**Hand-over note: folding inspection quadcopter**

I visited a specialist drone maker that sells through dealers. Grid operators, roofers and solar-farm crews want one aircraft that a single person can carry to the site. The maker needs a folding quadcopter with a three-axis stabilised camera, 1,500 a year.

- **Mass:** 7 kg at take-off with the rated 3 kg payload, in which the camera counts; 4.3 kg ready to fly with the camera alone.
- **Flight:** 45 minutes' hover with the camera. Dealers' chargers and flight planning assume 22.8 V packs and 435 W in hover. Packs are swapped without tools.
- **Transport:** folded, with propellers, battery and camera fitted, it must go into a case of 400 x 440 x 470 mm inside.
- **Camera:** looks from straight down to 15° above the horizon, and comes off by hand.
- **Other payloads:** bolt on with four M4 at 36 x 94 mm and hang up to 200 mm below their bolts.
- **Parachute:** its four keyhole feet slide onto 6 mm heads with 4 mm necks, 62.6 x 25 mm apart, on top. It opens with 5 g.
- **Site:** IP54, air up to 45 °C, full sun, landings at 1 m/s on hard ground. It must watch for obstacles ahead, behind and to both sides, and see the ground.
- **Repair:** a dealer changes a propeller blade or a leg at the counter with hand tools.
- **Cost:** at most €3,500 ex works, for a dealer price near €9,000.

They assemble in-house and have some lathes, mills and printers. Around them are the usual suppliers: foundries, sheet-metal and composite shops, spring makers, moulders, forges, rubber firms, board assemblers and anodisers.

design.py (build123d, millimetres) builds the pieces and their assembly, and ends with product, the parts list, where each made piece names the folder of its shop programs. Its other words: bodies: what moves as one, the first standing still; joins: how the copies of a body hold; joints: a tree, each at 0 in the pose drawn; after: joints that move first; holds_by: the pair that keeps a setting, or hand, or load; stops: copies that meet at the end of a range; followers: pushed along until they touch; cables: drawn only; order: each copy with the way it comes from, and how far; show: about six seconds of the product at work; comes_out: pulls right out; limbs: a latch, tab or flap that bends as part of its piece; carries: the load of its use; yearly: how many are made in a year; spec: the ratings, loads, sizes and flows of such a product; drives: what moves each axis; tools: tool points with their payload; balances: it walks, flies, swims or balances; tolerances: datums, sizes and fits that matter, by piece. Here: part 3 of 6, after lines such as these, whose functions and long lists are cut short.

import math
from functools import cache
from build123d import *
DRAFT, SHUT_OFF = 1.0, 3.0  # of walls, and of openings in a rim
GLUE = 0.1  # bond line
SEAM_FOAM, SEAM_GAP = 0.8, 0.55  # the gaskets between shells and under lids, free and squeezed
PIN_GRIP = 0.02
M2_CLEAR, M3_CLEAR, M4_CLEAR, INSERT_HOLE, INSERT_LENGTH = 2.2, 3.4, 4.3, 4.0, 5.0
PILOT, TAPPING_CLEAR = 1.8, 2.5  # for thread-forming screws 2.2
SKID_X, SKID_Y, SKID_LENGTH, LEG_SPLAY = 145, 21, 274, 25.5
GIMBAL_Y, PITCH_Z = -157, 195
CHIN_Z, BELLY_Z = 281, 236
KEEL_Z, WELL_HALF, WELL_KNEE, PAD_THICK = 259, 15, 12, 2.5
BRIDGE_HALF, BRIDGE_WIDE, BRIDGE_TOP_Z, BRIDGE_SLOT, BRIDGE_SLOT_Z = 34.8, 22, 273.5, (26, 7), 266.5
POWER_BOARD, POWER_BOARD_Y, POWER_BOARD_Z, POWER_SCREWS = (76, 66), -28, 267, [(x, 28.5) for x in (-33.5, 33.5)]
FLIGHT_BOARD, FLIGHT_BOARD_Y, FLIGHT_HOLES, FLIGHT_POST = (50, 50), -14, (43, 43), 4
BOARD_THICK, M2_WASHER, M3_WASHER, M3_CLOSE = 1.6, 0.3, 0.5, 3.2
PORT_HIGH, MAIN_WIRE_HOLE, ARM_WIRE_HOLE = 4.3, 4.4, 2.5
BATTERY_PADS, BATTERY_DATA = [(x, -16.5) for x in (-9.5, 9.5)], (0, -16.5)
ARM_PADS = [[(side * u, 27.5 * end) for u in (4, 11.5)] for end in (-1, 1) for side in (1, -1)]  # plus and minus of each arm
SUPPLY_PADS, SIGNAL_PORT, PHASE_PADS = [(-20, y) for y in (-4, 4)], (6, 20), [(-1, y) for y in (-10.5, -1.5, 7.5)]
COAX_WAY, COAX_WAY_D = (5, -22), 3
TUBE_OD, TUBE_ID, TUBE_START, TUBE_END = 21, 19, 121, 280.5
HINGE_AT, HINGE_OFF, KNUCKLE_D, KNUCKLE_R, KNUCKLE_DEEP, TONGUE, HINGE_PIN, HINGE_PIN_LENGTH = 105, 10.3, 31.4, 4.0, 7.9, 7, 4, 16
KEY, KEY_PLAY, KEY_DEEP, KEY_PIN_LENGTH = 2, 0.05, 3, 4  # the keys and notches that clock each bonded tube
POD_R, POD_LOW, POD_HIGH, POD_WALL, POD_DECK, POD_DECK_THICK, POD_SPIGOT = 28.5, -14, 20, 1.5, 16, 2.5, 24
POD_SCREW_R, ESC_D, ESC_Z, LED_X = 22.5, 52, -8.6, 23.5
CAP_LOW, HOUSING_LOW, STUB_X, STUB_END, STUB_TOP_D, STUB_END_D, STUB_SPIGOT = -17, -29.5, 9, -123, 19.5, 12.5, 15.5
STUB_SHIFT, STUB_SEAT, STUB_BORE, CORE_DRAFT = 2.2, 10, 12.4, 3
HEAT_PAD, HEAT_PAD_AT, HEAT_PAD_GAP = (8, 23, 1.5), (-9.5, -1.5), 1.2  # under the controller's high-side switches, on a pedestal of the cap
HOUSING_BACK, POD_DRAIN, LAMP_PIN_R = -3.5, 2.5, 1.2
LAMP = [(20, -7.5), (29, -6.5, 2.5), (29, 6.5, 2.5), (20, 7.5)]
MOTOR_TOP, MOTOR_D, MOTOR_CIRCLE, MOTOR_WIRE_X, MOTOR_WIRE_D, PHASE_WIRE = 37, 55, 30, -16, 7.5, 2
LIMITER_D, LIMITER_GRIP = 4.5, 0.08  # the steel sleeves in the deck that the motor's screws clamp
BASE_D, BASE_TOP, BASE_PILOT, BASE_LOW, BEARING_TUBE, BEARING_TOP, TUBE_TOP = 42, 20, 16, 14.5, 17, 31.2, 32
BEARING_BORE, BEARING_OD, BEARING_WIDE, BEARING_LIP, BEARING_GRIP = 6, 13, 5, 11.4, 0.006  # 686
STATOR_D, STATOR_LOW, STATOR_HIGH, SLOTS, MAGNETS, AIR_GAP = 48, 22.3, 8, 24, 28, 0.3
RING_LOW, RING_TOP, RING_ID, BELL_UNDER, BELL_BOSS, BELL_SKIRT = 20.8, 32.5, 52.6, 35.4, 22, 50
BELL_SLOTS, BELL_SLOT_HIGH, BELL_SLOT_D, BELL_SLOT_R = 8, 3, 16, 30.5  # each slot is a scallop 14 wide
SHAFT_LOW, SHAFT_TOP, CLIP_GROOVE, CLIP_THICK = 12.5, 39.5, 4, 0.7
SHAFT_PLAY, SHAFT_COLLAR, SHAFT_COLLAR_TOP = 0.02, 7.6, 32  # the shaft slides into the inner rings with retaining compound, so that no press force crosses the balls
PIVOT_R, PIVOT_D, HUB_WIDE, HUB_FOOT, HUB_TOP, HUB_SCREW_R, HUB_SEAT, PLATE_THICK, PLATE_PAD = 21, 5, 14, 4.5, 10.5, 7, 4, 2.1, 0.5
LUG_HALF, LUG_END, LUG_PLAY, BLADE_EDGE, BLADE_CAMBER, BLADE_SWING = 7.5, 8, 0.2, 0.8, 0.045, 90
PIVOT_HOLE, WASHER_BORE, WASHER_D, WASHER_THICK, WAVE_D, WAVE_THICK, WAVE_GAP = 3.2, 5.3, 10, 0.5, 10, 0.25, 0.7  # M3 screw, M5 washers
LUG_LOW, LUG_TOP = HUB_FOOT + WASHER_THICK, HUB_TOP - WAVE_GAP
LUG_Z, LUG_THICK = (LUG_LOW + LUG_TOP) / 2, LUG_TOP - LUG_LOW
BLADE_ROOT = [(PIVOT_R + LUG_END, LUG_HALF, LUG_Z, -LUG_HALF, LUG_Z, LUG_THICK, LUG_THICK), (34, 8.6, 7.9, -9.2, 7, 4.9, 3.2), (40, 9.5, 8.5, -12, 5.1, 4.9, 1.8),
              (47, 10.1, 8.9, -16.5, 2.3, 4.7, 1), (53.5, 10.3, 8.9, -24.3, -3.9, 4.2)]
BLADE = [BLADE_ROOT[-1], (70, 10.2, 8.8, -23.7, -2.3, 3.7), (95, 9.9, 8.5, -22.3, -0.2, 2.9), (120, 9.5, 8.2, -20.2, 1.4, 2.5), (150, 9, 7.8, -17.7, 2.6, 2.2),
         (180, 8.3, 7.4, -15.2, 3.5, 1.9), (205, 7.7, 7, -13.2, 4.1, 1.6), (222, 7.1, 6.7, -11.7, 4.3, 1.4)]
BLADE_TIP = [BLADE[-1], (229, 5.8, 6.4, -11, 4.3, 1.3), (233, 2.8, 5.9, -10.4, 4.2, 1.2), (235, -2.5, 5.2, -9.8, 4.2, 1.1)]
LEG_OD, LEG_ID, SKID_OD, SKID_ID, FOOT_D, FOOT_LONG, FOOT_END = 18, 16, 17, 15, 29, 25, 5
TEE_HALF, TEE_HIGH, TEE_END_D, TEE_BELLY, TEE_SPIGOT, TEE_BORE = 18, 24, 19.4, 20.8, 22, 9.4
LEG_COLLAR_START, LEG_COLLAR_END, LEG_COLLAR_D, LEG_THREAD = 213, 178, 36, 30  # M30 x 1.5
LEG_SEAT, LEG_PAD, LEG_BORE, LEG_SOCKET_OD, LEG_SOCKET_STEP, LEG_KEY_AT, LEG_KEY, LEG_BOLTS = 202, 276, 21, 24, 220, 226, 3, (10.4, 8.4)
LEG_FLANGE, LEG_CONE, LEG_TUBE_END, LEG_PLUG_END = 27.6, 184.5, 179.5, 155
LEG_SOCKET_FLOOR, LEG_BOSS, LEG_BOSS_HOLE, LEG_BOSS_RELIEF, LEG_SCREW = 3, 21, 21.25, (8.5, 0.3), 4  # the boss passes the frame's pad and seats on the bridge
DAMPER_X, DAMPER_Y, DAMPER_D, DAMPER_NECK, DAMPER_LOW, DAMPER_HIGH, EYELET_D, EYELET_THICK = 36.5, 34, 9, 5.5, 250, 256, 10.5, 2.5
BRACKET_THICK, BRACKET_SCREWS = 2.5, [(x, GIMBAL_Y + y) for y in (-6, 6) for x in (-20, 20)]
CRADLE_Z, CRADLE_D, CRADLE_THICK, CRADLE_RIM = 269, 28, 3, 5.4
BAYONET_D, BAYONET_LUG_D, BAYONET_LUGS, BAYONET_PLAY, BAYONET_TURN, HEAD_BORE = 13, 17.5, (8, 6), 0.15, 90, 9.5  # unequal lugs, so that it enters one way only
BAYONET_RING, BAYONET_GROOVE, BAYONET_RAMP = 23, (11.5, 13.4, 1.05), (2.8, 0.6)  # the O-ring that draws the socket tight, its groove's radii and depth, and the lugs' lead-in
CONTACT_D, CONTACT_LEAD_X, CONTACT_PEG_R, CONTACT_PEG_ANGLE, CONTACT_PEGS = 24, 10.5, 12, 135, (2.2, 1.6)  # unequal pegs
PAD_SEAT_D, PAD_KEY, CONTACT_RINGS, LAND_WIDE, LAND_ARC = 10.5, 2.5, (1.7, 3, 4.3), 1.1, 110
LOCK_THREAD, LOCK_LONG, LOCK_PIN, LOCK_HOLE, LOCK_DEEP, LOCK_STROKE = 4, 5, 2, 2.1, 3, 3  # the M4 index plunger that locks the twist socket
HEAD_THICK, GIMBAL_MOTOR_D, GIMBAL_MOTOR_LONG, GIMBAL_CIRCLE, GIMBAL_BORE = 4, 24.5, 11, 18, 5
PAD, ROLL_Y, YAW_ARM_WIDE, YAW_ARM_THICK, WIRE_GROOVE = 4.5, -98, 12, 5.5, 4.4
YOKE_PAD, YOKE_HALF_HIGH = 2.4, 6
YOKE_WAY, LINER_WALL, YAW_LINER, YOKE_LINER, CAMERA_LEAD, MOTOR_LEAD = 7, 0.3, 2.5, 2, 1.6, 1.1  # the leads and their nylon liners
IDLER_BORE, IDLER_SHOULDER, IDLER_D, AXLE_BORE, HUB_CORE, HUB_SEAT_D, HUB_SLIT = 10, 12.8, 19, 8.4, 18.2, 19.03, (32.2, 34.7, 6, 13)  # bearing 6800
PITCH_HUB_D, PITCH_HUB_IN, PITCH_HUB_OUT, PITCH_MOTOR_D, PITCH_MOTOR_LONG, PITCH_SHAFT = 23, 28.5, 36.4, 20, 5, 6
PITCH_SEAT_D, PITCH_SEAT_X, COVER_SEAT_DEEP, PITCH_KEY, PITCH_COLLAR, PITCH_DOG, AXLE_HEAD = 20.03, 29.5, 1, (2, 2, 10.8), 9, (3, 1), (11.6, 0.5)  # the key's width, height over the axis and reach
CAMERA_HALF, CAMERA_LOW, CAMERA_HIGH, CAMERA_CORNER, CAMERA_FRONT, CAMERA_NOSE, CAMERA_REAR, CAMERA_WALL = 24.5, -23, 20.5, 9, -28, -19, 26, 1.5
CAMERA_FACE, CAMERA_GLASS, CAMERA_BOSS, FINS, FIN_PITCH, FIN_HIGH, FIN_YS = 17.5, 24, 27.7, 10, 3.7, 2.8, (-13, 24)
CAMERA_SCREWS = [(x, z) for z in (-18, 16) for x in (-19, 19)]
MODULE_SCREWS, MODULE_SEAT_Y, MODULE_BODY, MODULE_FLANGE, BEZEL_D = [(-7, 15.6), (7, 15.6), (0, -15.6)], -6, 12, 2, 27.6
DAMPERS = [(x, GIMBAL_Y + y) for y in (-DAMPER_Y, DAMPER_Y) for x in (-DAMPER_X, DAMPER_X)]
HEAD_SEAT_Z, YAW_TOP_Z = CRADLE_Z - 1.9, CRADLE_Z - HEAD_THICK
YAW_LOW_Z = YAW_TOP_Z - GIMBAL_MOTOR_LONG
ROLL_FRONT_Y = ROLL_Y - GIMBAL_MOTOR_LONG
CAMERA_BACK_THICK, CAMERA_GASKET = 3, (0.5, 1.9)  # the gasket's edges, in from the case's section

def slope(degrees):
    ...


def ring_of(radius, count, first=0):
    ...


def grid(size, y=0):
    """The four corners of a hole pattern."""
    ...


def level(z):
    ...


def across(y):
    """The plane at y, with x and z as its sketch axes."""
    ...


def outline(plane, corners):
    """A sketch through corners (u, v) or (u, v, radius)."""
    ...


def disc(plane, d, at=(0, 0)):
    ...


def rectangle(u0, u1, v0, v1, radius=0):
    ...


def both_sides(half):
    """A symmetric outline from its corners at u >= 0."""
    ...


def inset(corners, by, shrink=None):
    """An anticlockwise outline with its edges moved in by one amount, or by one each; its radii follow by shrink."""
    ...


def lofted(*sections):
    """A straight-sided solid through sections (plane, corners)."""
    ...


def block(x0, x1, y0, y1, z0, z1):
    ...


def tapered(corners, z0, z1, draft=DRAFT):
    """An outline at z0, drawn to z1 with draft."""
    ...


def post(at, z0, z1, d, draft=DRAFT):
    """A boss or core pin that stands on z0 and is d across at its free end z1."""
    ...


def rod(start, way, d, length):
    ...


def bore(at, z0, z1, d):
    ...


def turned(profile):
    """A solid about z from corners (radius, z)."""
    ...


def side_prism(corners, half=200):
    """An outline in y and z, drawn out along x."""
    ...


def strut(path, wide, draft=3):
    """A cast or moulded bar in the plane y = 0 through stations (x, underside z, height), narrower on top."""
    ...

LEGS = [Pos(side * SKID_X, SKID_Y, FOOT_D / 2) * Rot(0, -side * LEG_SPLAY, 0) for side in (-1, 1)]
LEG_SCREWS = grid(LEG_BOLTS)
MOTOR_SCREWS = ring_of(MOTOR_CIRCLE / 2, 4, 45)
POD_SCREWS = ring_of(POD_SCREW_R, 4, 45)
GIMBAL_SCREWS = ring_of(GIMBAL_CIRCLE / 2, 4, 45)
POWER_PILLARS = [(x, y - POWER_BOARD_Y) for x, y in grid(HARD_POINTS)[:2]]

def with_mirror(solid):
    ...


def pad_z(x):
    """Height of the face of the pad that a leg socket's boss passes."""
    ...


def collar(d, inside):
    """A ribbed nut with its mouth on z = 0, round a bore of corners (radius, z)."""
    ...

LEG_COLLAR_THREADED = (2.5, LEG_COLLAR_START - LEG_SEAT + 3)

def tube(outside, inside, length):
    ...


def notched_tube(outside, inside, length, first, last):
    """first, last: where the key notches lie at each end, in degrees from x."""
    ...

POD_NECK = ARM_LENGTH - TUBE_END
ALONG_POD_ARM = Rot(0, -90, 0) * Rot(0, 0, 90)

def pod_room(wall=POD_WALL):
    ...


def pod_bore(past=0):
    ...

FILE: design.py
def make_motor_pod():
    with BuildPart() as pod:
        revolve(outline(Plane.XZ, [(0, POD_LOW + SEAM_GAP), (POD_R - 0.4, POD_LOW + SEAM_GAP), (POD_R, 0), (POD_R - 0.8, POD_HIGH), (POD_R - 2.2, POD_HIGH), (POD_R - 2.4, POD_DECK), (0, POD_DECK)]), Axis.Z)
        spigot, end = TUBE_ID / 2 - GLUE, POD_NECK + POD_SPIGOT
        neck = [(0, 22), (13.5, 22), (13.3, 26), (11.2, 33, 14), (TUBE_OD / 2, POD_NECK), (spigot, POD_NECK), (spigot, end - 0.5), (spigot - 0.5, end), (0, end)]
        add(turned(neck).moved(ALONG_POD_ARM))
        add(block(0.3 - POD_NECK - KEY_DEEP, 0.5 - POD_NECK, -KEY / 2, KEY / 2, 0.2 - TUBE_OD / 2, 0.5 - spigot))  # the key
        add(pod_room(), mode=Mode.SUBTRACT)
        add(pod_bore(1), mode=Mode.SUBTRACT)
        # Bosses for the controller and cap, the motor's holes and two drains
        under = POD_DECK - POD_DECK_THICK
        for k, at in enumerate(POD_SCREWS):
            add(post(at, under + 0.5, ESC_Z + BOARD_THICK, 4.4, 0.6))
            add(tapered(rectangle(POD_SCREW_R + 1, POD_R - 1, -1.7, 1.7), under + 0.5, ESC_Z + BOARD_THICK + 1, 0.6).rotate(Axis.Z, 45 + 90 * k))
            add(post(at, ESC_Z + BOARD_THICK, ESC_Z + BOARD_THICK + 12, PILOT - 0.2, 0.5), mode=Mode.SUBTRACT)
        add(bore((0, 0), BASE_LOW - 0.1, POD_DECK + 1, BASE_PILOT + 0.1), mode=Mode.SUBTRACT)  # its floor keeps the bearings in the base
        holes = [((0, 0), BEARING_LIP), ((MOTOR_WIRE_X, 0), MOTOR_WIRE_D + 1), *[(at, LIMITER_D - LIMITER_GRIP) for at in MOTOR_SCREWS]]
        add([bore(at, under - 1, POD_DECK + 1, d) for at, d in holes], mode=Mode.SUBTRACT)
        add([block(-1.5, 1.5, way * POD_R - 3, way * POD_R + 3, POD_DECK, POD_HIGH + 1) for way in (-1, 1)], mode=Mode.SUBTRACT)
    return pod.part


def cap_body(wall=0):
    """A pod's cap with its lamp housing as a solid, or with wall the room inside it."""
    with BuildPart() as body:
        r = POD_R - 0.4 - wall
        revolve(outline(Plane.XZ, [(0, CAP_LOW + wall), (r - 0.2, CAP_LOW + wall, 2 - 0.6 * wall), (r, POD_LOW + wall), (0, POD_LOW + wall)]), Axis.Z)
        top, low = rectangle(HOUSING_BACK, LAMP[0][0] - GLUE, -12.5, 12.5, 5), rectangle(HOUSING_BACK + 1, LAMP[0][0] - 0.7, -11, 11, 5)
        add(lofted((level(CAP_LOW + 0.5 + wall), inset(top, wall)), (level(HOUSING_LOW + wall), inset(low, wall))))
    return body.part


def pedestal(wall=0):
    """What rises from the cap's floor to the thermal pad, or with wall its hollow, which is open below."""
    (x, y), (wide, long, _) = HEAT_PAD_AT, HEAT_PAD
    plan = inset(rectangle(x - wide / 2, x + wide / 2, y - long / 2, y + long / 2, 2.2), wall)
    return tapered(plan, ESC_Z - HEAT_PAD_GAP - wall, CAP_LOW + 1 - wall, -CORE_DRAFT)


def pod_cap(stub):
    """Light alloy, since it carries the controller's heat into the rotor's wash."""
    with BuildPart() as cap:
        add([cap_body(), tapered(inset(LAMP, -0.1), POD_LOW, CAP_LOW, 2)])
        add(cap_body(POD_WALL), mode=Mode.SUBTRACT)
        add([pedestal(), *[post(at, CAP_LOW + 1, ESC_Z, 6.8, CORE_DRAFT) for at in POD_SCREWS]])
        add(pedestal(POD_WALL), mode=Mode.SUBTRACT)
        add([post(at, CAP_LOW - 1, ESC_Z - 2, 4.5, CORE_DRAFT) for at in POD_SCREWS], mode=Mode.SUBTRACT)
        add([post(at, ESC_Z, ESC_Z - 2, TAPPING_CLEAR, CORE_DRAFT) for at in POD_SCREWS], mode=Mode.SUBTRACT)
        add(post((LED_X, 0), POD_LOW, CAP_LOW - 1, 4.2, CORE_DRAFT), mode=Mode.SUBTRACT)
        if stub:
            add(tapered(rectangle(HOUSING_BACK - 2, 30, -20, 20), HOUSING_LOW + 1, HOUSING_LOW + STUB_SEAT, CORE_DRAFT) & cap_body(POD_WALL / 2))
            add(post((STUB_X, 0), HOUSING_LOW - 0.5, HOUSING_LOW + STUB_SEAT, STUB_SPIGOT, CORE_DRAFT), mode=Mode.SUBTRACT)
        else:
            add(post((STUB_X, 0), HOUSING_LOW + POD_WALL + 1, HOUSING_LOW, POD_DRAIN, CORE_DRAFT), mode=Mode.SUBTRACT)
    return cap.part


def make_front_pod_cap():
    return pod_cap(stub=True)


def make_rear_pod_cap():
    return pod_cap(stub=False)


def lamp_room(wall):
    return tapered(inset(LAMP, wall), CAP_LOW - GLUE + wall, HOUSING_LOW + wall, 2)


def make_lamp_lens():
    with BuildPart() as lens:
        add(lamp_room(0))
        fillet(lens.edges().group_by(Axis.Z)[0], 1)
        add(lamp_room(1.3), mode=Mode.SUBTRACT)
    return lens.part


def stub_room(past=0):
    with BuildPart() as room:
        loft([disc(level(HOUSING_LOW + STUB_SEAT + past), STUB_BORE), disc(level(STUB_END + 2), STUB_END_D - 4, (STUB_SHIFT - 1, 0))])
    return room.part


def make_antenna_stub():
    with BuildPart() as stub:
        sections = [(HOUSING_LOW, 0, STUB_TOP_D), (STUB_END + 2, STUB_SHIFT, STUB_END_D), (STUB_END, STUB_SHIFT, STUB_END_D - 3.5)]
        add(lofted(*[(level(z), [(x + shift, y, d / 5) for x, y in ring_of(d / 2 + 0.4, 6)]) for z, shift, d in sections]))
        add(post((0, 0), HOUSING_LOW - 0.5, HOUSING_LOW + STUB_SEAT, STUB_SPIGOT - GLUE, CORE_DRAFT))
        add(stub_room(0.5), mode=Mode.SUBTRACT)
        add(bore((STUB_SHIFT - 1, 0), STUB_END, STUB_END + 3, POD_DRAIN), mode=Mode.SUBTRACT)  # drains the pod
    return stub.part


# ======== Rotor motors

def base_outside():
    pilot, tube = BASE_PILOT / 2, BEARING_TUBE / 2
    return [(pilot - 0.3, BASE_LOW), (pilot, BASE_LOW + 0.3), (pilot, POD_DECK), (BASE_D / 2, POD_DECK), (BASE_D / 2, BASE_TOP), (tube + 1.5, BASE_TOP), (tube + 1.5, STATOR_LOW),
            (tube, STATOR_LOW), (tube, TUBE_TOP - 0.5), (tube - 0.5, TUBE_TOP)]


def base_bore():
    """Both bearings go in from below; the lip takes the thrust."""
    seat = (BEARING_OD - BEARING_GRIP) / 2
    return [(seat + 0.3, BASE_LOW), (seat, BASE_LOW + 0.3), (seat, BEARING_TOP), (BEARING_LIP / 2, BEARING_TOP), (BEARING_LIP / 2, TUBE_TOP)]


SPACER_D, SPACER_LONG = BEARING_OD - 0.1, BEARING_TOP - BASE_LOW - 2 * BEARING_WIDE


def make_bearing_spacer():
    return tube(SPACER_D, BEARING_LIP, SPACER_LONG)


def make_motor_base():
    """Carries the stator and both bearings.."""
    with BuildPart() as base:
        revolve(outline(Plane.XZ, [*base_outside(), *base_bore()[::-1]]), Axis.Z)
        with Locations(level(BASE_TOP)):
            with Locations(*MOTOR_SCREWS):
                Hole(3 / 2, BASE_TOP - POD_DECK)
            with Locations((MOTOR_WIRE_X, 0)):
                Hole(MOTOR_WIRE_D / 2, BASE_TOP - POD_DECK)
    return base.part


BELL_SPIGOT_LOW, BELL_BOSS_LOW, BELL_SHOULDER = RING_TOP - 2, TUBE_TOP + 0.6, 8


def bell_rim():
    r, spigot = MOTOR_D / 2, RING_ID / 2 - 0.01
    return [(spigot - 0.3, BELL_SPIGOT_LOW), (spigot, BELL_SPIGOT_LOW + 0.3), (spigot, RING_TOP), (r, RING_TOP), (r, MOTOR_TOP - 0.6), (r - 0.6, MOTOR_TOP)]


def make_motor_bell():
    """The closed top of the rotor; its slots let the cooling air out above the unbroken spigot. The magnet ring is bonded on that, true to the shaft,
    and the rotor is balanced with putty to G6.3 before it meets the stator."""
    with BuildPart() as bell:
        hollow = [(BELL_SHOULDER / 2, SHAFT_COLLAR_TOP), (BELL_SHOULDER / 2, BELL_BOSS_LOW), (BELL_BOSS / 2, BELL_BOSS_LOW), (BELL_BOSS / 2, BELL_UNDER), (BELL_SKIRT / 2, BELL_UNDER), (BELL_SKIRT / 2, BELL_SPIGOT_LOW)]
        revolve(outline(Plane.XZ, [(BEARING_BORE / 2, SHAFT_COLLAR_TOP), *hollow, *bell_rim(), (BEARING_BORE / 2, MOTOR_TOP)]), Axis.Z)
        with BuildSketch(level(BELL_UNDER)), PolarLocations(BELL_SLOT_R, BELL_SLOTS, 180 / BELL_SLOTS):
            Circle(BELL_SLOT_D / 2)
        extrude(amount=-BELL_SLOT_HIGH, mode=Mode.SUBTRACT)
        add([bore((0, y), BEARING_TOP, MOTOR_TOP, 3) for y in (-HUB_SCREW_R, HUB_SCREW_R)], mode=Mode.SUBTRACT)
    return bell.part


def shaft_profile():
    """The bell is pressed down to the collar, which rests on the upper bearing."""
    r, press, collar_r, groove = (BEARING_BORE - SHAFT_PLAY) / 2, BEARING_BORE / 2 + 0.015, SHAFT_COLLAR / 2, BASE_LOW - CLIP_THICK - 0.1
    return [(0, SHAFT_LOW), (r - 0.4, SHAFT_LOW), (r, SHAFT_LOW + 0.4), (r, groove), (CLIP_GROOVE / 2, groove), (CLIP_GROOVE / 2, BASE_LOW), (r, BASE_LOW), (r, BEARING_TOP), (collar_r, BEARING_TOP),
            (collar_r, SHAFT_COLLAR_TOP), (press, SHAFT_COLLAR_TOP), (press, SHAFT_TOP - 0.4), (press - 0.4, SHAFT_TOP), (0, SHAFT_TOP)]


def make_motor_shaft():
    with BuildPart() as shaft:
        revolve(outline(Plane.XZ, shaft_profile()), Axis.Z)
    return shaft.part


def make_stator():
    r = STATOR_D / 2
    with BuildPart() as stator:
        with BuildSketch(level(STATOR_LOW)):
            Circle(r)
            Circle(BEARING_TUBE / 2 + 0.02, mode=Mode.SUBTRACT)
            with PolarLocations(r - 4, SLOTS, 180 / SLOTS):
                Rectangle(10, 1.2, mode=Mode.SUBTRACT)
            with PolarLocations(12.6, 6):
                Circle(2, mode=Mode.SUBTRACT)
        extrude(amount=STATOR_HIGH)
        with BuildSketch(level(STATOR_LOW - 1.6)), PolarLocations(r - 4.8, SLOTS):
            Rectangle(6.4, 3)
        extrude(amount=STATOR_HIGH + 3.2)
    return stator.part


def make_magnet_ring():
    inside = STATOR_D / 2 + AIR_GAP
    with BuildPart() as ring:
        with BuildSketch(level(RING_LOW)):
            Circle(MOTOR_D / 2)
            Circle(RING_ID / 2, mode=Mode.SUBTRACT)
        extrude(amount=RING_TOP - RING_LOW)
        with BuildSketch(level(STATOR_LOW)), PolarLocations(inside + 1.1, MAGNETS):
            Rectangle(2.2, 4.6)
        extrude(amount=STATOR_HIGH)
    return ring.part


# ======== Propellers. The blades lie along x.

HUB_BLOCK = PIVOT_R - LUG_HALF - LUG_PLAY


def make_propeller_hub():
    with BuildPart() as hub:
        with BuildSketch():
            SlotCenterToCenter(2 * PIVOT_R, HUB_WIDE)
        extrude(amount=HUB_FOOT)
        with BuildSketch():
            Rectangle(2 * HUB_BLOCK, HUB_WIDE)
        extrude(amount=HUB_TOP)
        with Locations(level(HUB_TOP)):
            Hole(BEARING_BORE / 2 + 0.05)
            with GridLocations(2 * HUB_SCREW_R, 1, 2, 1):
                CounterBoreHole(M3_CLEAR / 2, 3, HUB_TOP - HUB_SEAT)
            with GridLocations(2 * PIVOT_R, 1, 2, 1):
                Hole(3 / 2)
    return hub.part


def make_blade_bush():
    """Clamped between hub and plate, it takes the blade's pull of 530 N at full speed.."""
    return tube(PIVOT_D, PIVOT_HOLE, HUB_TOP - HUB_FOOT)


def make_hub_plate(drilled=True):
    end, half, deck, top = PIVOT_R + 6, HUB_WIDE / 2 + 0.5, HUB_TOP + PLATE_THICK - PLATE_PAD, HUB_TOP + PLATE_THICK
    with BuildPart() as plate:
        add(tapered(both_sides([(end - 7, -half, 3), (end, -4, 1.5), (end, 4, 1.5), (end - 7, half, 3)]), HUB_TOP, deck, 12))
        crown = both_sides([(PIVOT_R - 8, -5.2, 2), (PIVOT_R - 4.5, -2.5, 1), (PIVOT_R - 4.5, 2.5, 1), (PIVOT_R - 8, 5.2, 2)])
        add(tapered(crown, deck, top + 1.2, 15))
        add(tapered(inset(crown, 1.9), top + 1.2, top + 0.4, 15), mode=Mode.SUBTRACT)
        add(with_mirror(tapered([(PIVOT_R + x, y, 1) for x, y in ring_of(4.4, 6, 30)], deck, top, 20)))
        if drilled:
            add([bore((x, 0), HUB_TOP, top, PIVOT_HOLE) for x in (-PIVOT_R, PIVOT_R)], mode=Mode.SUBTRACT)
    return plate.part


def camber(row, share):
    """Place on a blade section's mean line, and half its thickness there."""
    _, lead_y, lead_z, trail_y, trail_z, thick, edge = (*row, BLADE_EDGE)[:7]
    swell = math.sin(math.pi * share ** 0.6)
    bow = min(BLADE_CAMBER * (lead_y - trail_y), 0.4 * (lead_z - trail_z) * row[0] / BLADE_TIP[-1][0]) * math.sin(math.pi * share ** 0.8)
    return lead_y + share * (trail_y - lead_y), lead_z + share * (trail_z - lead_z) + bow, (edge + (thick - edge) * swell) / 2


def aerofoil(row):
    shares = (0, 0.06, 0.18, 0.35, 0.6, 0.8, 1)
    with BuildSketch(Plane.YZ.offset(row[0] - PIVOT_R)) as section:
        with BuildLine():
            upper, lower = (Spline([(y, z + way * half) for y, z, half in (camber(row, s) for s in shares)], tangents=None) for way in (1, -1))
            Line(upper @ 0, lower @ 0)
            Line(upper @ 1, lower @ 1)
        make_face()
    return section.sketch


GATE_FLAT, BLADE_BOSS_AT, BLADE_BOSS_D, BLADE_BOSS_TOP, BLADE_DIMPLE = 0.6, (23, 1), 4.6, 12.5, 2.4


@cache
def make_anticlockwise_blade():
    with BuildPart() as blade:
        for rows in (BLADE_ROOT, BLADE, BLADE_TIP):
            loft([aerofoil(row) for row in rows])
        with BuildSketch(level(LUG_LOW)):
            Circle(LUG_HALF)
            with Locations((LUG_END / 2, 0)):
                Rectangle(LUG_END, 2 * LUG_HALF)
            Circle((PIVOT_D + LUG_PLAY) / 2, mode=Mode.SUBTRACT)
            with Locations((-LUG_HALF, 0)):
                Rectangle(2 * GATE_FLAT, 2 * LUG_HALF, mode=Mode.SUBTRACT)  # keeps the gate's stub off the hub
        extrude(amount=LUG_THICK)
        add(post(BLADE_BOSS_AT, LUG_Z, BLADE_BOSS_TOP, BLADE_BOSS_D, 8))
        add(post(BLADE_BOSS_AT, BLADE_BOSS_TOP, BLADE_BOSS_TOP - 1.2, BLADE_DIMPLE, 8), mode=Mode.SUBTRACT)
    return blade.part


def make_clockwise_blade():
    with BuildPart() as blade:
        add(make_anticlockwise_blade().mirror(Plane.XZ))
    return blade.part


# ======== Landing gear. These pieces lie along the leg, z.

def socket_profile():
    thread, body, hole, boss, top = LEG_THREAD / 2, LEG_SOCKET_OD / 2, LEG_BORE / 2, LEG_BOSS / 2, LEG_PAD + PAD_THICK
    return [(thread - 1.1, LEG_SEAT), (thread, LEG_SEAT + 1.1), (thread, LEG_COLLAR_START - 3), (thread - 1.1, LEG_COLLAR_START - 3), (thread - 1.1, LEG_COLLAR_START), (thread, LEG_COLLAR_START),
            (thread, LEG_SOCKET_STEP - 3), (body, LEG_SOCKET_STEP), (body, LEG_PAD), (boss, LEG_PAD), (boss, top - 0.3), (boss - 0.3, top), (0, top),
            (0, LEG_PAD - LEG_SOCKET_FLOOR), (hole, LEG_PAD - LEG_SOCKET_FLOOR), (hole, LEG_SEAT + 0.5), (hole + 0.5, LEG_SEAT)]


def make_leg_socket():
    """Its four screws, of grade 12.9 and driven through the bore with 6 kN each, hold its boss shut on the bridge up to 73 N m."""
    with BuildPart() as socket:
        revolve(outline(Plane.XZ, socket_profile()), Axis.Z)
        with Locations(level(LEG_PAD + PAD_THICK)):
            Hole(LEG_BOSS_RELIEF[0] / 2, LEG_BOSS_RELIEF[1])
            with Locations(*LEG_SCREWS):
                Hole(M4_CLEAR / 2, PAD_THICK + LEG_SOCKET_FLOOR)
        add(rod((0, -20, LEG_KEY_AT), (0, 1, 0), LEG_KEY - PIN_GRIP, 40), mode=Mode.SUBTRACT)
    return socket.part


def bridge_outline():
    lift = PAD_THICK / math.cos(math.radians(LEG_SPLAY))
    return both_sides([*[(x, pad_z(x) + lift) for x in (WELL_KNEE, BRIDGE_HALF)], (BRIDGE_HALF, BRIDGE_TOP_Z)])


def bridge_drillings():
    """Start, direction and depth of the tapped holes, which run out through the top."""
    seats = [Plane(leg * Pos(*at, LEG_PAD + PAD_THICK)) for leg in LEGS for at in LEG_SCREWS]
    return [(seat.origin, seat.z_dir, (BRIDGE_TOP_Z - seat.origin.Z) / seat.z_dir.Z + 1.2) for seat in seats]


def make_leg_bridge():
    """Takes the screws of both sockets, so that the legs' moments, 53 N m each in a landing at 1 m/s, meet in metal.."""
    with BuildPart() as bridge:
        extrude(outline(across(SKID_Y), bridge_outline()), BRIDGE_WIDE / 2, both=True)
        with BuildSketch(across(SKID_Y)), Locations((0, BRIDGE_SLOT_Z)):
            SlotOverall(*BRIDGE_SLOT)
        extrude(amount=BRIDGE_WIDE, both=True, mode=Mode.SUBTRACT)
        add([rod(start - way, way, LEG_SCREW, depth + 1) for start, way, depth in bridge_drillings()], mode=Mode.SUBTRACT)
    return bridge.part


LEG_PIN_AT = LEG_TUBE_END - KEY_DEEP + KEY / 2 + 0.3


def leg_plug_profile():
    spigot, nose, top, flange = LEG_ID / 2 - GLUE, LEG_BORE / 2 - 0.04, LEG_KEY_AT + 3, LEG_FLANGE / 2
    return [(spigot - 0.5, LEG_PLUG_END), (spigot, LEG_PLUG_END + 0.5), (spigot, LEG_TUBE_END), (flange - (LEG_CONE - LEG_TUBE_END), LEG_TUBE_END), (flange, LEG_CONE),
            (flange, LEG_CONE + 2), (nose, LEG_CONE + 2), (nose, LEG_SEAT - 2.5), (flange, LEG_SEAT - 2.5), (flange, LEG_SEAT), (nose, LEG_SEAT),
            (nose, top - 0.8), (nose - 0.8, top), (9, top), (9, LEG_CONE), (6.5, LEG_CONE), (6.5, LEG_PLUG_END)]


def make_leg_plug():
    """Its slot takes the socket's pin, and its cross pin the tube's notches: they set the skid's direction.."""
    with BuildPart() as plug:
        revolve(outline(Plane.XZ, leg_plug_profile()), Axis.Z)
        add(block(-LEG_KEY / 2 - 0.05, LEG_KEY / 2 + 0.05, -20, 20, LEG_KEY_AT - 2, LEG_PAD), mode=Mode.SUBTRACT)
        add(rod((0, -20, LEG_PIN_AT), (0, 1, 0), KEY - PIN_GRIP, 40), mode=Mode.SUBTRACT)
    return plug.part


def make_leg_collar(cut=True):
    """A union nut: its cone draws the plug into the socket."""
    (start, end), long, nut, waist, hole = LEG_COLLAR_THREADED, LEG_COLLAR_START - LEG_COLLAR_END, LEG_THREAD / 2, LEG_FLANGE / 2 + 0.15, LEG_OD / 2 + 0.4
    thread = [(nut + 0.1, start), (nut, start), (nut, end), (waist + 0.16, end)] if cut else [(nut + 0.1, start - 0.5), (waist + 0.28, start)]
    cone = LEG_COLLAR_START - LEG_CONE - 0.15
    seat = cone + waist - hole - 1.2
    return collar(LEG_COLLAR_D, [(nut + 0.1, 0), *thread, (waist, cone), (hole + 1.2, seat), (hole, long - 1.8), (hole, long)])


def make_leg_tube():
    return notched_tube(LEG_OD, LEG_ID, LEG_TUBE_END - TEE_HIGH, [90, 270], [90, 270])


def make_skid_tube():
    return tube(SKID_OD, SKID_ID, SKID_LENGTH - 2 * FOOT_END)


def tee_bores(past=0):
    skid = [post((0, 0), TEE_HALF + past, 0, SKID_OD + GLUE, 0.5).moved(Rot(-90 * end, 0, 0)) for end in (-1, 1)]
    return [*skid, post((0, 0), TEE_HIGH + TEE_SPIGOT + past, SKID_OD / 2 + 2, TEE_BORE, 0.6)]


def make_skid_tee():
    """The skid runs through it in one length and carries the landing's bending itself."""
    top, spigot = TEE_HIGH + TEE_SPIGOT, LEG_ID / 2 - GLUE
    with BuildPart() as tee:
        add(turned([(0, -TEE_HALF), (TEE_END_D / 2, -TEE_HALF), (TEE_BELLY / 2, 0, 120), (TEE_END_D / 2, TEE_HALF), (0, TEE_HALF)]).moved(Rot(90, 0, 0) * Rot(0, 0, -90)))
        add(turned([(0, 0), (LEG_OD / 2 + 0.1, 0), (LEG_OD / 2, TEE_HIGH), (spigot, TEE_HIGH), (spigot, top - 0.5), (spigot - 0.5, top), (0, top)]).rotate(Axis.Z, 90))
        add(block(-KEY / 2, KEY / 2, 0.2 - LEG_OD / 2, LEG_OD / 2 - 0.2, TEE_HIGH - 0.5, TEE_HIGH + KEY_DEEP - 0.3))  # the keys
        add(tee_bores(1), mode=Mode.SUBTRACT)
    return tee.part


def make_skid_cap():
    """Dense, skinned EVA foam, stretched over the skid's end."""
    with BuildPart() as cap:
        grip = SKID_OD / 2 - 0.4
        revolve(outline(Plane.XZ, [(0, 0), (grip, 0), (grip, FOOT_END - FOOT_LONG + 1), (grip + 1, FOOT_END - FOOT_LONG), (FOOT_D / 2, FOOT_END - FOOT_LONG, 1.5), (FOOT_D / 2, FOOT_END, 1.5), (0, FOOT_END)]), Axis.Z)
    return cap.part


# ======== Payload mount and gimbal

BRACKET_LOW = CHIN_Z - BRACKET_THICK
RAIL_LOW, BRACKET_X, BRACKET_Y = DAMPER_LOW - EYELET_THICK, BRACKET_SCREWS[3][0], BRACKET_SCREWS[3][1] - GIMBAL_Y
BRACKET_STRUT = [(BRACKET_X + 2, BRACKET_LOW, BRACKET_THICK), (BRACKET_X + 4.4, BRACKET_LOW, BRACKET_THICK), (BRACKET_X + 7.4, BRACKET_LOW - 9.5, BRACKET_THICK + 9.5),
                 (DAMPER_X - 2.4, RAIL_LOW, 11), (DAMPER_X + 0.5, RAIL_LOW, 3)]
STRUT_HALVES = (6, 6, 5, 3, 3)
RAIL = [(3.5 - DAMPER_Y, 2.2), (5.2 - DAMPER_Y, 2.2), (9 - DAMPER_Y, 4), (DAMPER_Y - 9, 4), (DAMPER_Y - 5.2, 2.2), (DAMPER_Y - 3.5, 2.2)]  # y and height


def make_payload_bracket():
    """A foot, a strut and the rail that two dampers stand on."""
    eyes = [(DAMPER_X, y) for y in (-DAMPER_Y, DAMPER_Y)]
    with BuildPart() as bracket:
        add(tapered(rectangle(BRACKET_X - 4.2, BRACKET_X + 4.2, -BRACKET_Y - 4.2, BRACKET_Y + 4.2, 4), BRACKET_LOW, CHIN_Z, 4))
        add(lofted(*[(Plane.YZ.offset(x), both_sides([(half, z), (half - high * slope(3), z + high)])) for (x, z, high), half in zip(BRACKET_STRUT, STRUT_HALVES)]))
        add(strut([(y, RAIL_LOW, high) for y, high in RAIL], 4.2).moved(Pos(DAMPER_X, 0, 0) * Rot(0, 0, 90)))
        add([post(at, RAIL_LOW, DAMPER_LOW, EYELET_D - 0.3, 3) for at in eyes])
        add([post(at, DAMPER_LOW, RAIL_LOW, DAMPER_NECK, 3) for at in eyes], mode=Mode.SUBTRACT)
        add([post((BRACKET_X, y), CHIN_Z, BRACKET_LOW, M3_CLEAR, 3) for y in (-BRACKET_Y, BRACKET_Y)], mode=Mode.SUBTRACT)
    return bracket.part


CRADLE_REACH = math.hypot(DAMPER_X, DAMPER_Y)
CRADLE_ARM = [(11, CRADLE_Z, 4.4), (15, CRADLE_Z, 4.4), (22, CRADLE_Z - 1.5, 5), (32, CRADLE_Z - 6.5, 4.6), (CRADLE_REACH - 7.5, DAMPER_HIGH, 4.2), (CRADLE_REACH - 5.4, DAMPER_HIGH, 2.2), (CRADLE_REACH - 3.4, DAMPER_HIGH, 2.2)]
CRADLE_FLUTE = [(r, z + high - deep, 2) for (r, z, high), deep in zip(CRADLE_ARM[1:5], (-0.1, 0.9, 0.9, -0.1))]  # along the top of each arm
LOCK_Y, LOCK_Z, LEDGE_Z = CRADLE_D / 2 + GLUE, CRADLE_Z - HEAD_THICK / 2, CRADLE_Z + CRADLE_THICK
FLANGE_TOP_Z, PAD_SEAT_Z = CRADLE_Z - BAYONET_PLAY, LEDGE_Z - BOARD_THICK
CONTACT_HOLES = list(zip(ring_of(CONTACT_PEG_R, 2, CONTACT_PEG_ANGLE), CONTACT_PEGS))
# Ten contacts, one in the middle and three on each ring: 12 V and ground twice over, the CAN pair and two Ethernet pairs
CONTACTS = [(radius, 40 * k + 120 * j) for k, radius in enumerate(CONTACT_RINGS) for j in range(3)]


def make_gimbal_cradle(drilled=True):
    """Four arms that rest on the dampers, round the payload's twist socket. Its O-ring seals the contacts and holds the lugs on the ledge with 40 N:
    the head neither rocks under 0.16 N m, 1 g fore or aft, nor slips under the yaw motor's peak."""
    eyes = [(x, y - GIMBAL_Y) for x, y in DAMPERS]
    with BuildPart() as cradle:
        add(post((0, 0), CRADLE_Z, CRADLE_Z + CRADLE_RIM, CRADLE_D, 6))
        add(post((0, 0), CRADLE_Z + CRADLE_RIM, LEDGE_Z, BAYONET_LUG_D + 2.5, 3), mode=Mode.SUBTRACT)
        add([(strut(CRADLE_ARM, 5.2) - strut(CRADLE_FLUTE, 2.2, -6)).rotate(Axis.Z, math.degrees(math.atan2(y, x))) for x, y in eyes])
        add([post(at, DAMPER_HIGH, DAMPER_HIGH + EYELET_THICK + 1.2, EYELET_D + 0.5, 3) for at in eyes])
        add([post(at, DAMPER_HIGH + 6, DAMPER_HIGH + EYELET_THICK, DAMPER_D - 1, 3) for at in eyes], mode=Mode.SUBTRACT)
        add([post(at, DAMPER_HIGH + EYELET_THICK + 1, DAMPER_HIGH, DAMPER_NECK, 3) for at in eyes], mode=Mode.SUBTRACT)
        # The plunger's boss, the stops that the lugs turn against, and their entry slots
        add(tapered(rectangle(-4.5, 4.5, LOCK_Y - 3, LOCK_Y + LOCK_LONG, 1.5), CRADLE_Z, LEDGE_Z - 0.4, 6))
        add(tapered(rectangle(-4.5, 4.5, LOCK_Y, LOCK_Y + LOCK_LONG, 1.5), CRADLE_Z, LOCK_Z - 4, 0.6))
        for turn, lug, other in ((0, *BAYONET_LUGS), (180, *BAYONET_LUGS[::-1])):
            stop = block(other / 2, CRADLE_D, -CRADLE_D, -lug / 2, LEDGE_Z - 0.5, LEDGE_Z + 2) & bore((0, 0), CRADLE_Z, LEDGE_Z + 3, BAYONET_LUG_D + 4)
            add(stop.rotate(Axis.Z, turn))
        with BuildSketch(level(CRADLE_Z)):
            Circle(BAYONET_D / 2 + 0.1)
            for way, lug in zip((1, -1), BAYONET_LUGS):
                with Locations((0, way * (BAYONET_LUG_D / 4 + BAYONET_PLAY))):
                    RectangleRounded(lug + 2 * BAYONET_PLAY, BAYONET_LUG_D / 2 + 2 * BAYONET_PLAY, 0.5)
        extrude(amount=CRADLE_RIM, mode=Mode.SUBTRACT)
        # The ramps that draw the lugs up against the O-ring, its groove, and the contact block's pegs
        (run, rise), (inner, outer, deep) = BAYONET_RAMP, BAYONET_GROOVE
        for turn, lug in zip((0, 180), BAYONET_LUGS):
            edge = lug / 2 + BAYONET_PLAY
            wedge = [(edge - 0.1, LEDGE_Z - rise), (edge + run, LEDGE_Z), (edge + run, LEDGE_Z + 1), (edge - 0.1, LEDGE_Z + 1)]
            add((lofted((across(edge), wedge), (across(CRADLE_D / 2), wedge)) & bore((0, 0), CRADLE_Z, LEDGE_Z + 1, BAYONET_LUG_D + 1)).rotate(Axis.Z, turn), mode=Mode.SUBTRACT)
        revolve(outline(Plane.XZ, [(inner - 0.05, CRADLE_Z), (outer + 0.05, CRADLE_Z), (outer, CRADLE_Z + deep), (inner, CRADLE_Z + deep)]), Axis.Z, mode=Mode.SUBTRACT)
        add([post(at, CRADLE_Z + CRADLE_RIM, CRADLE_Z + CRADLE_RIM + BOARD_THICK, d - 0.15) for at, d in CONTACT_HOLES])
        if drilled:
            add(rod((0, LOCK_Y - 0.5, LOCK_Z), (0, 1, 0), LOCK_THREAD, LOCK_LONG + 1), mode=Mode.SUBTRACT)
    return cradle.part


def head_profile():
    return [(HEAD_BORE / 2, YAW_TOP_Z), (CRADLE_D / 2 - 0.5, YAW_TOP_Z), (CRADLE_D / 2, YAW_TOP_Z + 0.5), (CRADLE_D / 2, FLANGE_TOP_Z), (BAYONET_D / 2, FLANGE_TOP_Z), (BAYONET_D / 2, LEDGE_Z),
            (BAYONET_LUG_D / 2, LEDGE_Z), (BAYONET_LUG_D / 2, LEDGE_Z + 2), (PAD_SEAT_D / 2, LEDGE_Z + 2), (PAD_SEAT_D / 2, PAD_SEAT_Z), (HEAD_BORE / 2, PAD_SEAT_Z)]


def lug_outline():
    """The neck's top between the lugs: the wide one lies toward +x."""
    wide, narrow = (lug / 2 for lug in BAYONET_LUGS)
    return [(-12, narrow), (-2.5, narrow), (2, wide), (12, wide), (12, -wide), (2, -wide), (-2.5, -narrow), (-12, -narrow)]


def make_gimbal_head():
    """The payload's half of the twist socket: two lugs on a neck, over a flange, and a keyed seat for the contact pad.."""
    with BuildPart() as head:
        revolve(outline(Plane.XZ, head_profile()), Axis.Z)
        with BuildSketch(level(LEDGE_Z)):
            Circle(CRADLE_D / 2)
            Polygon(*lug_outline()[::-1], align=None, mode=Mode.SUBTRACT)
        extrude(amount=3, mode=Mode.SUBTRACT)
        add(block(-PAD_KEY / 2, PAD_KEY / 2, 0, BAYONET_D, PAD_SEAT_Z, LEDGE_Z), mode=Mode.SUBTRACT)
        with Locations(level(CRADLE_Z)), Locations(*GIMBAL_SCREWS):
            Hole(M2_CLEAR / 2, HEAD_THICK)
        add([bore(at, HEAD_SEAT_Z, CRADLE_Z, 4.4) for at in GIMBAL_SCREWS], mode=Mode.SUBTRACT)
        add(rod((0, CRADLE_D / 2, LOCK_Z), (0, -1, 0), LOCK_HOLE, LOCK_DEEP), mode=Mode.SUBTRACT)
    return head.part


YAW_UNDER = YAW_LOW_Z - PAD
YAW_ARM_LINE = [(GIMBAL_Y + 10.4, YAW_UNDER), (GIMBAL_Y + 19, YAW_UNDER - 3.5), (GIMBAL_Y + 30, YAW_UNDER - 12), (ROLL_Y - 0.5, PITCH_Z + 19)]  # it passes the brackets with room to sway

def make_yaw_arm(drilled=True):
    """From under the yaw motor back and down to the roll motor; the leads are laid in a groove on its inner side and held with silicone."""
    with BuildPart() as arm:
        add(post((0, GIMBAL_Y), YAW_UNDER, YAW_LOW_Z, GIMBAL_MOTOR_D - 0.4, 2.5))
        highs = (PAD - 0.4, YAW_ARM_THICK, YAW_ARM_THICK + 2, YAW_ARM_THICK + 4)
        path = [*[(y, z, high) for (y, z), high in zip(YAW_ARM_LINE, highs)], (ROLL_Y + PAD, PITCH_Z + 19, 3.5)]
        add(strut(path, YAW_ARM_WIDE, 2).rotate(Axis.Z, 90))
        add(lofted((level(PITCH_Z + 5), rectangle(-YAW_ARM_WIDE / 2 - 0.5, YAW_ARM_WIDE / 2 + 0.5, ROLL_Y, ROLL_Y + PAD + 0.5)),
                   (level(PITCH_Z + 19), rectangle(-YAW_ARM_WIDE / 2, YAW_ARM_WIDE / 2, ROLL_Y, ROLL_Y + PAD))))
        add(turned([(0, 0), (GIMBAL_MOTOR_D / 2, 0), (GIMBAL_MOTOR_D / 2 - 0.2, PAD + 0.6, 1), (0, PAD + 0.6)]).moved(Pos(0, ROLL_Y, PITCH_Z) * Rot(-90, 0, 0)))
        add(yaw_groove(), mode=Mode.SUBTRACT)
        add(post((0, GIMBAL_Y), YAW_UNDER, YAW_LOW_Z, GIMBAL_BORE, 3), mode=Mode.SUBTRACT)
        if drilled:
            add([rod(start, way, d, depth) for start, way, d, depth in yaw_arm_drillings()], mode=Mode.SUBTRACT)
    return arm.part


def yaw_groove():
    path = [(GIMBAL_Y, YAW_UNDER - 1, 3), *[(y, z - 1, high) for (y, z), high in zip(YAW_ARM_LINE, (3, 3.6, 4.4, 5.6))]]
    upright = lofted((across(ROLL_Y - 1), rectangle(-WIRE_GROOVE / 2 - 0.2, WIRE_GROOVE / 2 + 0.2, PITCH_Z - 2, PITCH_Z + 22)), (across(ROLL_Y + 2.8), rectangle(-WIRE_GROOVE / 2, WIRE_GROOVE / 2, PITCH_Z - 1.8, PITCH_Z + 20)))
    return [strut(path, WIRE_GROOVE + 1.4).rotate(Axis.Z, 90), upright]


def yaw_arm_drillings():
    return [*[((x, GIMBAL_Y + y, YAW_LOW_Z), (0, 0, -1), M2_CLEAR, PAD + 1) for x, y in GIMBAL_SCREWS], *[((x, ROLL_Y, PITCH_Z + z), (0, 1, 0), M2_CLEAR, PAD + 2) for x, z in GIMBAL_SCREWS]]


def yoke_plan(grow=0):
    """The U of the roll yoke about the pitch axis, seen from above."""
    back = ROLL_FRONT_Y - GIMBAL_Y - 0.4
    outer = [(PITCH_HUB_OUT - 0.4, 6), (PITCH_HUB_OUT - 0.4, back - 17, 14), (21, back, 14)]
    inner = [(18.5, back - 5.6, 9), (PITCH_HUB_OUT - 6, back - 19.2, 9), (PITCH_HUB_OUT - 6, 6)]
    right = [*outer, *[(-c[0], *c[1:]) for c in outer[::-1]], *[(-c[0], *c[1:]) for c in inner[::-1]], *inner]
    return inset(right, -grow)


def hub_core(side):
    """The cast hole in a hub, before both are reamed in line; the right one has a keyway."""
    core = post((0, 0), PITCH_HUB_OUT + 0.5, PITCH_HUB_IN - 1, HUB_CORE - 0.3)
    keyway = tapered(pitch_key(0.05), PITCH_SEAT_X + 2.8, PITCH_HUB_OUT + 0.5, -DRAFT)
    return (core + keyway if side > 0 else core).moved(Rot(0, 90 * side, 0))


def pitch_key(play=0):
    """The section of the key that clocks the pitch motor's end stops and encoder."""
    wide, high, reach = PITCH_KEY
    return rectangle(-high - wide / 2 - play, -high + wide / 2 + play, 7, reach + play)


def hub_seats():
    """Side and depth of the counterbores: the right one ends in the motor's shoulder, and both take a cover."""
    return [(1, PITCH_HUB_OUT - PITCH_SEAT_X), (-1, COVER_SEAT_DEEP)]


def hub_slits():
    """They carry the channel on into each hub, so that the leads are laid in from below, plugs and all."""
    return with_mirror(tapered(rectangle(*HUB_SLIT), 0, -PITCH_HUB_D / 2 - 1, -DRAFT))


def make_roll_yoke(drilled=True):
    back, r = ROLL_FRONT_Y - GIMBAL_Y, PITCH_HUB_D / 2
    with BuildPart() as yoke:
        add(lofted((level(-YOKE_HALF_HIGH), yoke_plan(-0.3)), (level(0), yoke_plan()), (level(YOKE_HALF_HIGH - 1), yoke_plan(-0.25)), (level(YOKE_HALF_HIGH), yoke_plan(-1.1))))
        add(lofted((level(-YOKE_HALF_HIGH - 0.5), yoke_plan(-1.5)), (level(0), yoke_plan(-1.85))), mode=Mode.SUBTRACT)  # the leads' channel
        lean = slope(DRAFT)
        face = [(back - YOKE_PAD + (abs(z) - YOKE_SCREWS[1][1] - 2) * lean, z) for z in (15, 0, -15)]
        add(rod((0, back, 0), (0, -1, 0), GIMBAL_MOTOR_D, YOKE_PAD + 1) & side_prism([*face, (back, -15), (back, 15)]))
        inner = [(PITCH_HUB_IN + (abs(z) - r) * 1.5 * lean, z) for z in (15, 0, -15)]
        hub = rod((PITCH_HUB_IN - 1, 0, 0), (1, 0, 0), PITCH_HUB_D, 12) & lofted(*[(across(y), [*inner, (PITCH_HUB_OUT, -15), (PITCH_HUB_OUT, 15)]) for y in (-15, 15)])
        add(with_mirror(hub))
        add([hub_core(-1), hub_core(1), *hub_slits()], mode=Mode.SUBTRACT)
        if drilled:
            add([rod(start, way, d, depth) for start, way, d, depth in yoke_drillings()], mode=Mode.SUBTRACT)
            add(rod((-PITCH_HUB_OUT, 0, 0), (1, 0, 0), HUB_SEAT_D, 2 * PITCH_HUB_OUT), mode=Mode.SUBTRACT)
            add([rod((side * PITCH_HUB_OUT, 0, 0), (-side, 0, 0), PITCH_SEAT_D, deep) for side, deep in hub_seats()], mode=Mode.SUBTRACT)
    return yoke.part


YOKE_SCREWS = [(0, z) for z in (-GIMBAL_CIRCLE / 2, GIMBAL_CIRCLE / 2)]


def yoke_drillings():
    """The motor's screws and the way for the leads."""
    back = ROLL_FRONT_Y - GIMBAL_Y
    return [*[((x, back, z), (0, -1, 0), M2_CLEAR, 3.4) for x, z in YOKE_SCREWS], ((0, back, 0), (0, -1, 0), YOKE_WAY, 7)]


def make_hub_cover():
    spigot = PITCH_SEAT_D / 2 - GLUE
    with BuildPart() as cover:
        revolve(outline(Plane.XZ, [(0, 0), (spigot - 1, 0), (spigot - 1, -0.6), (spigot, -0.6), (spigot, 0), (PITCH_HUB_D / 2, 0), (PITCH_HUB_D / 2, 0.7), (PITCH_HUB_D / 2 - 0.3, 1), (0, 1)]), Axis.Z)
    return cover.part


def axle_profile():
    """Its head holds the idler's inner ring against the camera's boss, and its bore gives the lead room to bend."""
    r, tip, seat, head, end = (IDLER_BORE + BEARING_GRIP) / 2, CAMERA_HALF - 2, CAMERA_BOSS + BEARING_WIDE, AXLE_HEAD[0] / 2, CAMERA_BOSS + BEARING_WIDE + AXLE_HEAD[1]
    return [(AXLE_BORE / 2, tip), (r - 0.3, tip), (r, tip + 0.3), (r, seat), (head, seat), (head, end), (AXLE_BORE / 2 + 0.3, end), (AXLE_BORE / 2, end - 0.3)]


def make_pitch_axle():
    with BuildPart() as axle:
        revolve(outline(Plane.XZ, axle_profile()), Axis.Z)
    return axle.part


def camera_section(less=0):
    return inset(rectangle(-CAMERA_HALF, CAMERA_HALF, CAMERA_LOW, CAMERA_HIGH, CAMERA_CORNER), less)


def camera_room(wall=CAMERA_WALL):
    face = rectangle(-CAMERA_FACE, CAMERA_FACE, -CAMERA_FACE, CAMERA_FACE - 1, 5)
    return lofted((across(CAMERA_FRONT + 1 + wall), inset(face, wall - 1.2)), (across(CAMERA_NOSE + wall / 2), camera_section(wall + 1.1)), (across(CAMERA_REAR + wall), camera_section(wall + 0.2)))


def gasket_seat():
    rim = CAMERA_REAR - SEAM_GAP
    return block(-30, 30, rim, CAMERA_REAR + 1, -30, 30) - lofted((across(rim), camera_section(CAMERA_GASKET[1])), (across(CAMERA_REAR + 1), camera_section(CAMERA_GASKET[1] + 0.1)))


def make_camera_gasket():
    with BuildPart() as gasket:
        extrude(outline(across(CAMERA_REAR), camera_section(CAMERA_GASKET[0])), SEAM_FOAM)
        extrude(outline(across(CAMERA_REAR), camera_section(CAMERA_GASKET[1])), SEAM_FOAM, mode=Mode.SUBTRACT)
    return gasket.part


def camera_drillings():
    pivots = [((side * CAMERA_BOSS, 0, 0), (-side, 0, 0), d - PIN_GRIP, 7) for side, d in ((-1, IDLER_BORE), (1, PITCH_SHAFT))]
    return pivots + [((x, y, z), (0, -1, 0), 2, 5) for y, screws in ((CAMERA_REAR, CAMERA_SCREWS), (MODULE_SEAT_Y, MODULE_SCREWS)) for x, z in screws]


def make_camera_case(drilled=True):
    face = rectangle(-CAMERA_FACE, CAMERA_FACE, -CAMERA_FACE, CAMERA_FACE - 1, 5)
    with BuildPart() as case:
        add(lofted((across(CAMERA_FRONT), face), (across(CAMERA_FRONT + 3.5), [(x + math.copysign(3.6, x), z + math.copysign(2.4, z), 7) for x, z, _ in face]), (across(CAMERA_NOSE), camera_section(0.7)),
                   (across(0), camera_section()), (across(CAMERA_REAR), camera_section(0.45))))
        for k in range(FINS):
            x = (k - (FINS - 1) / 2) * FIN_PITCH
            add(lofted(*[(across(y), rectangle(x - half, x + half, CAMERA_HIGH - 1.4, CAMERA_HIGH + FIN_HIGH - drop)) for y, half, drop in ((FIN_YS[0], 0.7, 0.3), (0, 0.95, 0), (FIN_YS[1], 0.6, 0.5))]))
        boss = turned([(0, CAMERA_HALF - 2), (11, CAMERA_HALF - 2), (11, CAMERA_BOSS - 1), (IDLER_SHOULDER / 2, CAMERA_BOSS), (0, CAMERA_BOSS + 0.1 * (not drilled))])
        add([boss.moved(Rot(0, 90 * side, 0)) for side in (-1, 1)])
        wide, deep = PITCH_DOG  # the slot that the pitch motor's dog drives
        slot = rectangle(CAMERA_BOSS - deep + 0.2, CAMERA_BOSS + 1, -wide / 2, wide / 2)
        add(lofted((across(-12), inset(slot, -0.2)), (across(0), slot), (across(12), inset(slot, -0.2))), mode=Mode.SUBTRACT)
        add(camera_room(), mode=Mode.SUBTRACT)
        add(block(-30, 30, CAMERA_REAR - SEAM_GAP, CAMERA_REAR + 1, -30, 30), mode=Mode.SUBTRACT)
        for x, z in CAMERA_SCREWS:  # the back seats on these, which sets the gasket's squeeze
            (x0, x1), (z0, z1) = (sorted((u - math.copysign(2.2, u), u + math.copysign(9, u))) for u in (x, z))
            corner = rectangle(x0, x1, z0, z1, 2.2)
            add(lofted((across(CAMERA_REAR), corner), (across(CAMERA_FRONT), inset(corner, -0.6))) & camera_room(0.7) - gasket_seat())
        for x, z in MODULE_SCREWS:  # the module's seats, which square it and carry its heat to the fins
            seat = rectangle(x - 2.2, x + 2.2, *sorted((z - math.copysign(2.2, z), z + math.copysign(9, z))), 2)
            add(lofted((across(MODULE_SEAT_Y), seat), (across(CAMERA_FRONT), inset(seat, -0.4))) & camera_room(0.7))
        add(lofted((across(CAMERA_FRONT - 0.1), inset(face, 1.6)), (across(CAMERA_FRONT + 1), inset(face, 1.9))), mode=Mode.SUBTRACT)
        add(post((0, 0), -CAMERA_FRONT - 1.2, -CAMERA_FRONT - 0.1, BEZEL_D, 8).rotate(Axis.X, 90))
        add(Solid.make_cone(CAMERA_GLASS / 2 + 0.3, CAMERA_GLASS / 2 + 0.05, 3, Plane((0, CAMERA_FRONT, 0), z_dir=(0, 1, 0))), mode=Mode.SUBTRACT)
        if drilled:
            add([rod(start, way, d, depth) for start, way, d, depth in camera_drillings()], mode=Mode.SUBTRACT)
    return case.part


def make_camera_back(drilled=True):
    with BuildPart() as back:
        add(lofted((across(CAMERA_REAR), camera_section(0.45)), (across(CAMERA_REAR + CAMERA_BACK_THICK - 1), camera_section(0.6)), (across(CAMERA_REAR + CAMERA_BACK_THICK), camera_section(1.6))))
        add(lofted((across(CAMERA_REAR), camera_section(8.5)), (across(CAMERA_REAR + 1.5), camera_section(8.7))), mode=Mode.SUBTRACT)
        if drilled:
            add([rod((x, CAMERA_REAR, z), (0, 1, 0), M2_CLEAR, CAMERA_BACK_THICK) for x, z in CAMERA_SCREWS], mode=Mode.SUBTRACT)
    return back.part


# ======== Circuit boards, bare.

def board(size, *holes):
    """holes: places and their diameter."""
    with BuildPart() as pcb:
        with BuildSketch():
            RectangleRounded(*size, 3)
            for places, d in holes:
                with Locations(*places):
                    Circle(d / 2, mode=Mode.SUBTRACT)
        extrude(amount=BOARD_THICK)
    return pcb.part


def make_power_board():
    return board(POWER_BOARD, (POWER_PILLARS, M3_CLOSE), (POWER_SCREWS, TAPPING_CLEAR), (BATTERY_PADS, MAIN_WIRE_HOLE), (sum(ARM_PADS, []), ARM_WIRE_HOLE))


def make_flight_board():
    return board(FLIGHT_BOARD, (grid(FLIGHT_HOLES), M2_CLEAR))


def make_motor_controller():
    with BuildPart() as pcb:
        with BuildSketch():
            Circle(ESC_D / 2)
            with Locations(*POD_SCREWS):
                Circle(TAPPING_CLEAR / 2, mode=Mode.SUBTRACT)
            with Locations(COAX_WAY):
                Circle(COAX_WAY_D / 2, mode=Mode.SUBTRACT)
            with Locations(*SUPPLY_PADS, *PHASE_PADS):
                Circle(ARM_WIRE_HOLE / 2, mode=Mode.SUBTRACT)
        extrude(amount=BOARD_THICK)
    return pcb.part


# ======== Standard parts

def socket_screw(d, length, head, key):
    """head: its corners (radius, z) from the bearing face up."""
    with BuildPart() as screw:
        revolve(outline(Plane.XZ, [(0, -length), (0.38 * d, -length), (d / 2, 0.12 * d - length), (d / 2, 0), *head, (0, head[-1][1])]), Axis.Z)
        with BuildSketch(level(head[-1][1])):
            RegularPolygon(key / 2, 6, major_radius=False)
        extrude(amount=-0.55 * head[-1][1], mode=Mode.SUBTRACT)
    return screw.part


def cap_screw(length):
    return socket_screw(3, length, [(2.75, 0), (2.75, 2.7), (2.5, 3)], 2.5)


def button_screw(length):
    return socket_screw(3, length, [(2.85, 0), (2.85, 0.25), (2.6, 0.66), (1.3, 1.65)], 2)


def cross_screw(shank, head):
    with BuildPart() as screw:
        revolve(outline(Plane.XZ, [*shank, *head, (0, head[-1][1])]), Axis.Z)
        with BuildSketch(level(head[-1][1])):
            Rectangle(2, 0.5)
            Rectangle(0.5, 2)
        extrude(amount=-0.9, mode=Mode.SUBTRACT)
    return screw.part


def pan_screw(length):
    return cross_screw([(0, -length), (0.75, -length), (1, 0.24 - length), (1, 0)], [(2, 0), (2, 0.72), (1.2, 1.6)])


def tapping_screw(length):
    return cross_screw([(0, -length), (0.2, -length), (1.1, 1.76 - length), (1.1, 0)], [(2.1, 0), (2.1, 1.06), (1.4, 1.83)])


def dowel(d, length):
    return turned([(0, 0), (0.4 * d, 0), (d / 2, d / 10), (d / 2, length - d / 10), (0.4 * d, length), (0, length)])


def o_ring(inside, cord=1.5):
    with BuildPart() as ring:
        Torus((inside + cord) / 2, cord / 2)
    return ring.part


def bearing_rings(inside, shoulder, outside):
    """The inner ring, and the outer with its shields."""
    gap, lip, r = shoulder / 2 + 0.1, outside / 2 - 1, outside / 2
    outer = [(gap, 0.3), (lip, 0.3), (lip, 0), (r, 0), (r, BEARING_WIDE), (lip, BEARING_WIDE), (lip, BEARING_WIDE - 0.3), (gap, BEARING_WIDE - 0.3)]
    return tube(shoulder, inside, BEARING_WIDE), turned(outer)


def make_spring_pin():
    """Coiled, and 0.3 thicker when free. It stays in the fork and turns in the greased tongue with 0.85 N m, which holds a folded arm's 0.65 N m in any attitude."""
    with BuildPart() as pin:
        add(dowel(HINGE_PIN, HINGE_PIN_LENGTH))
        Hole(HINGE_PIN / 4)
    return pin.part
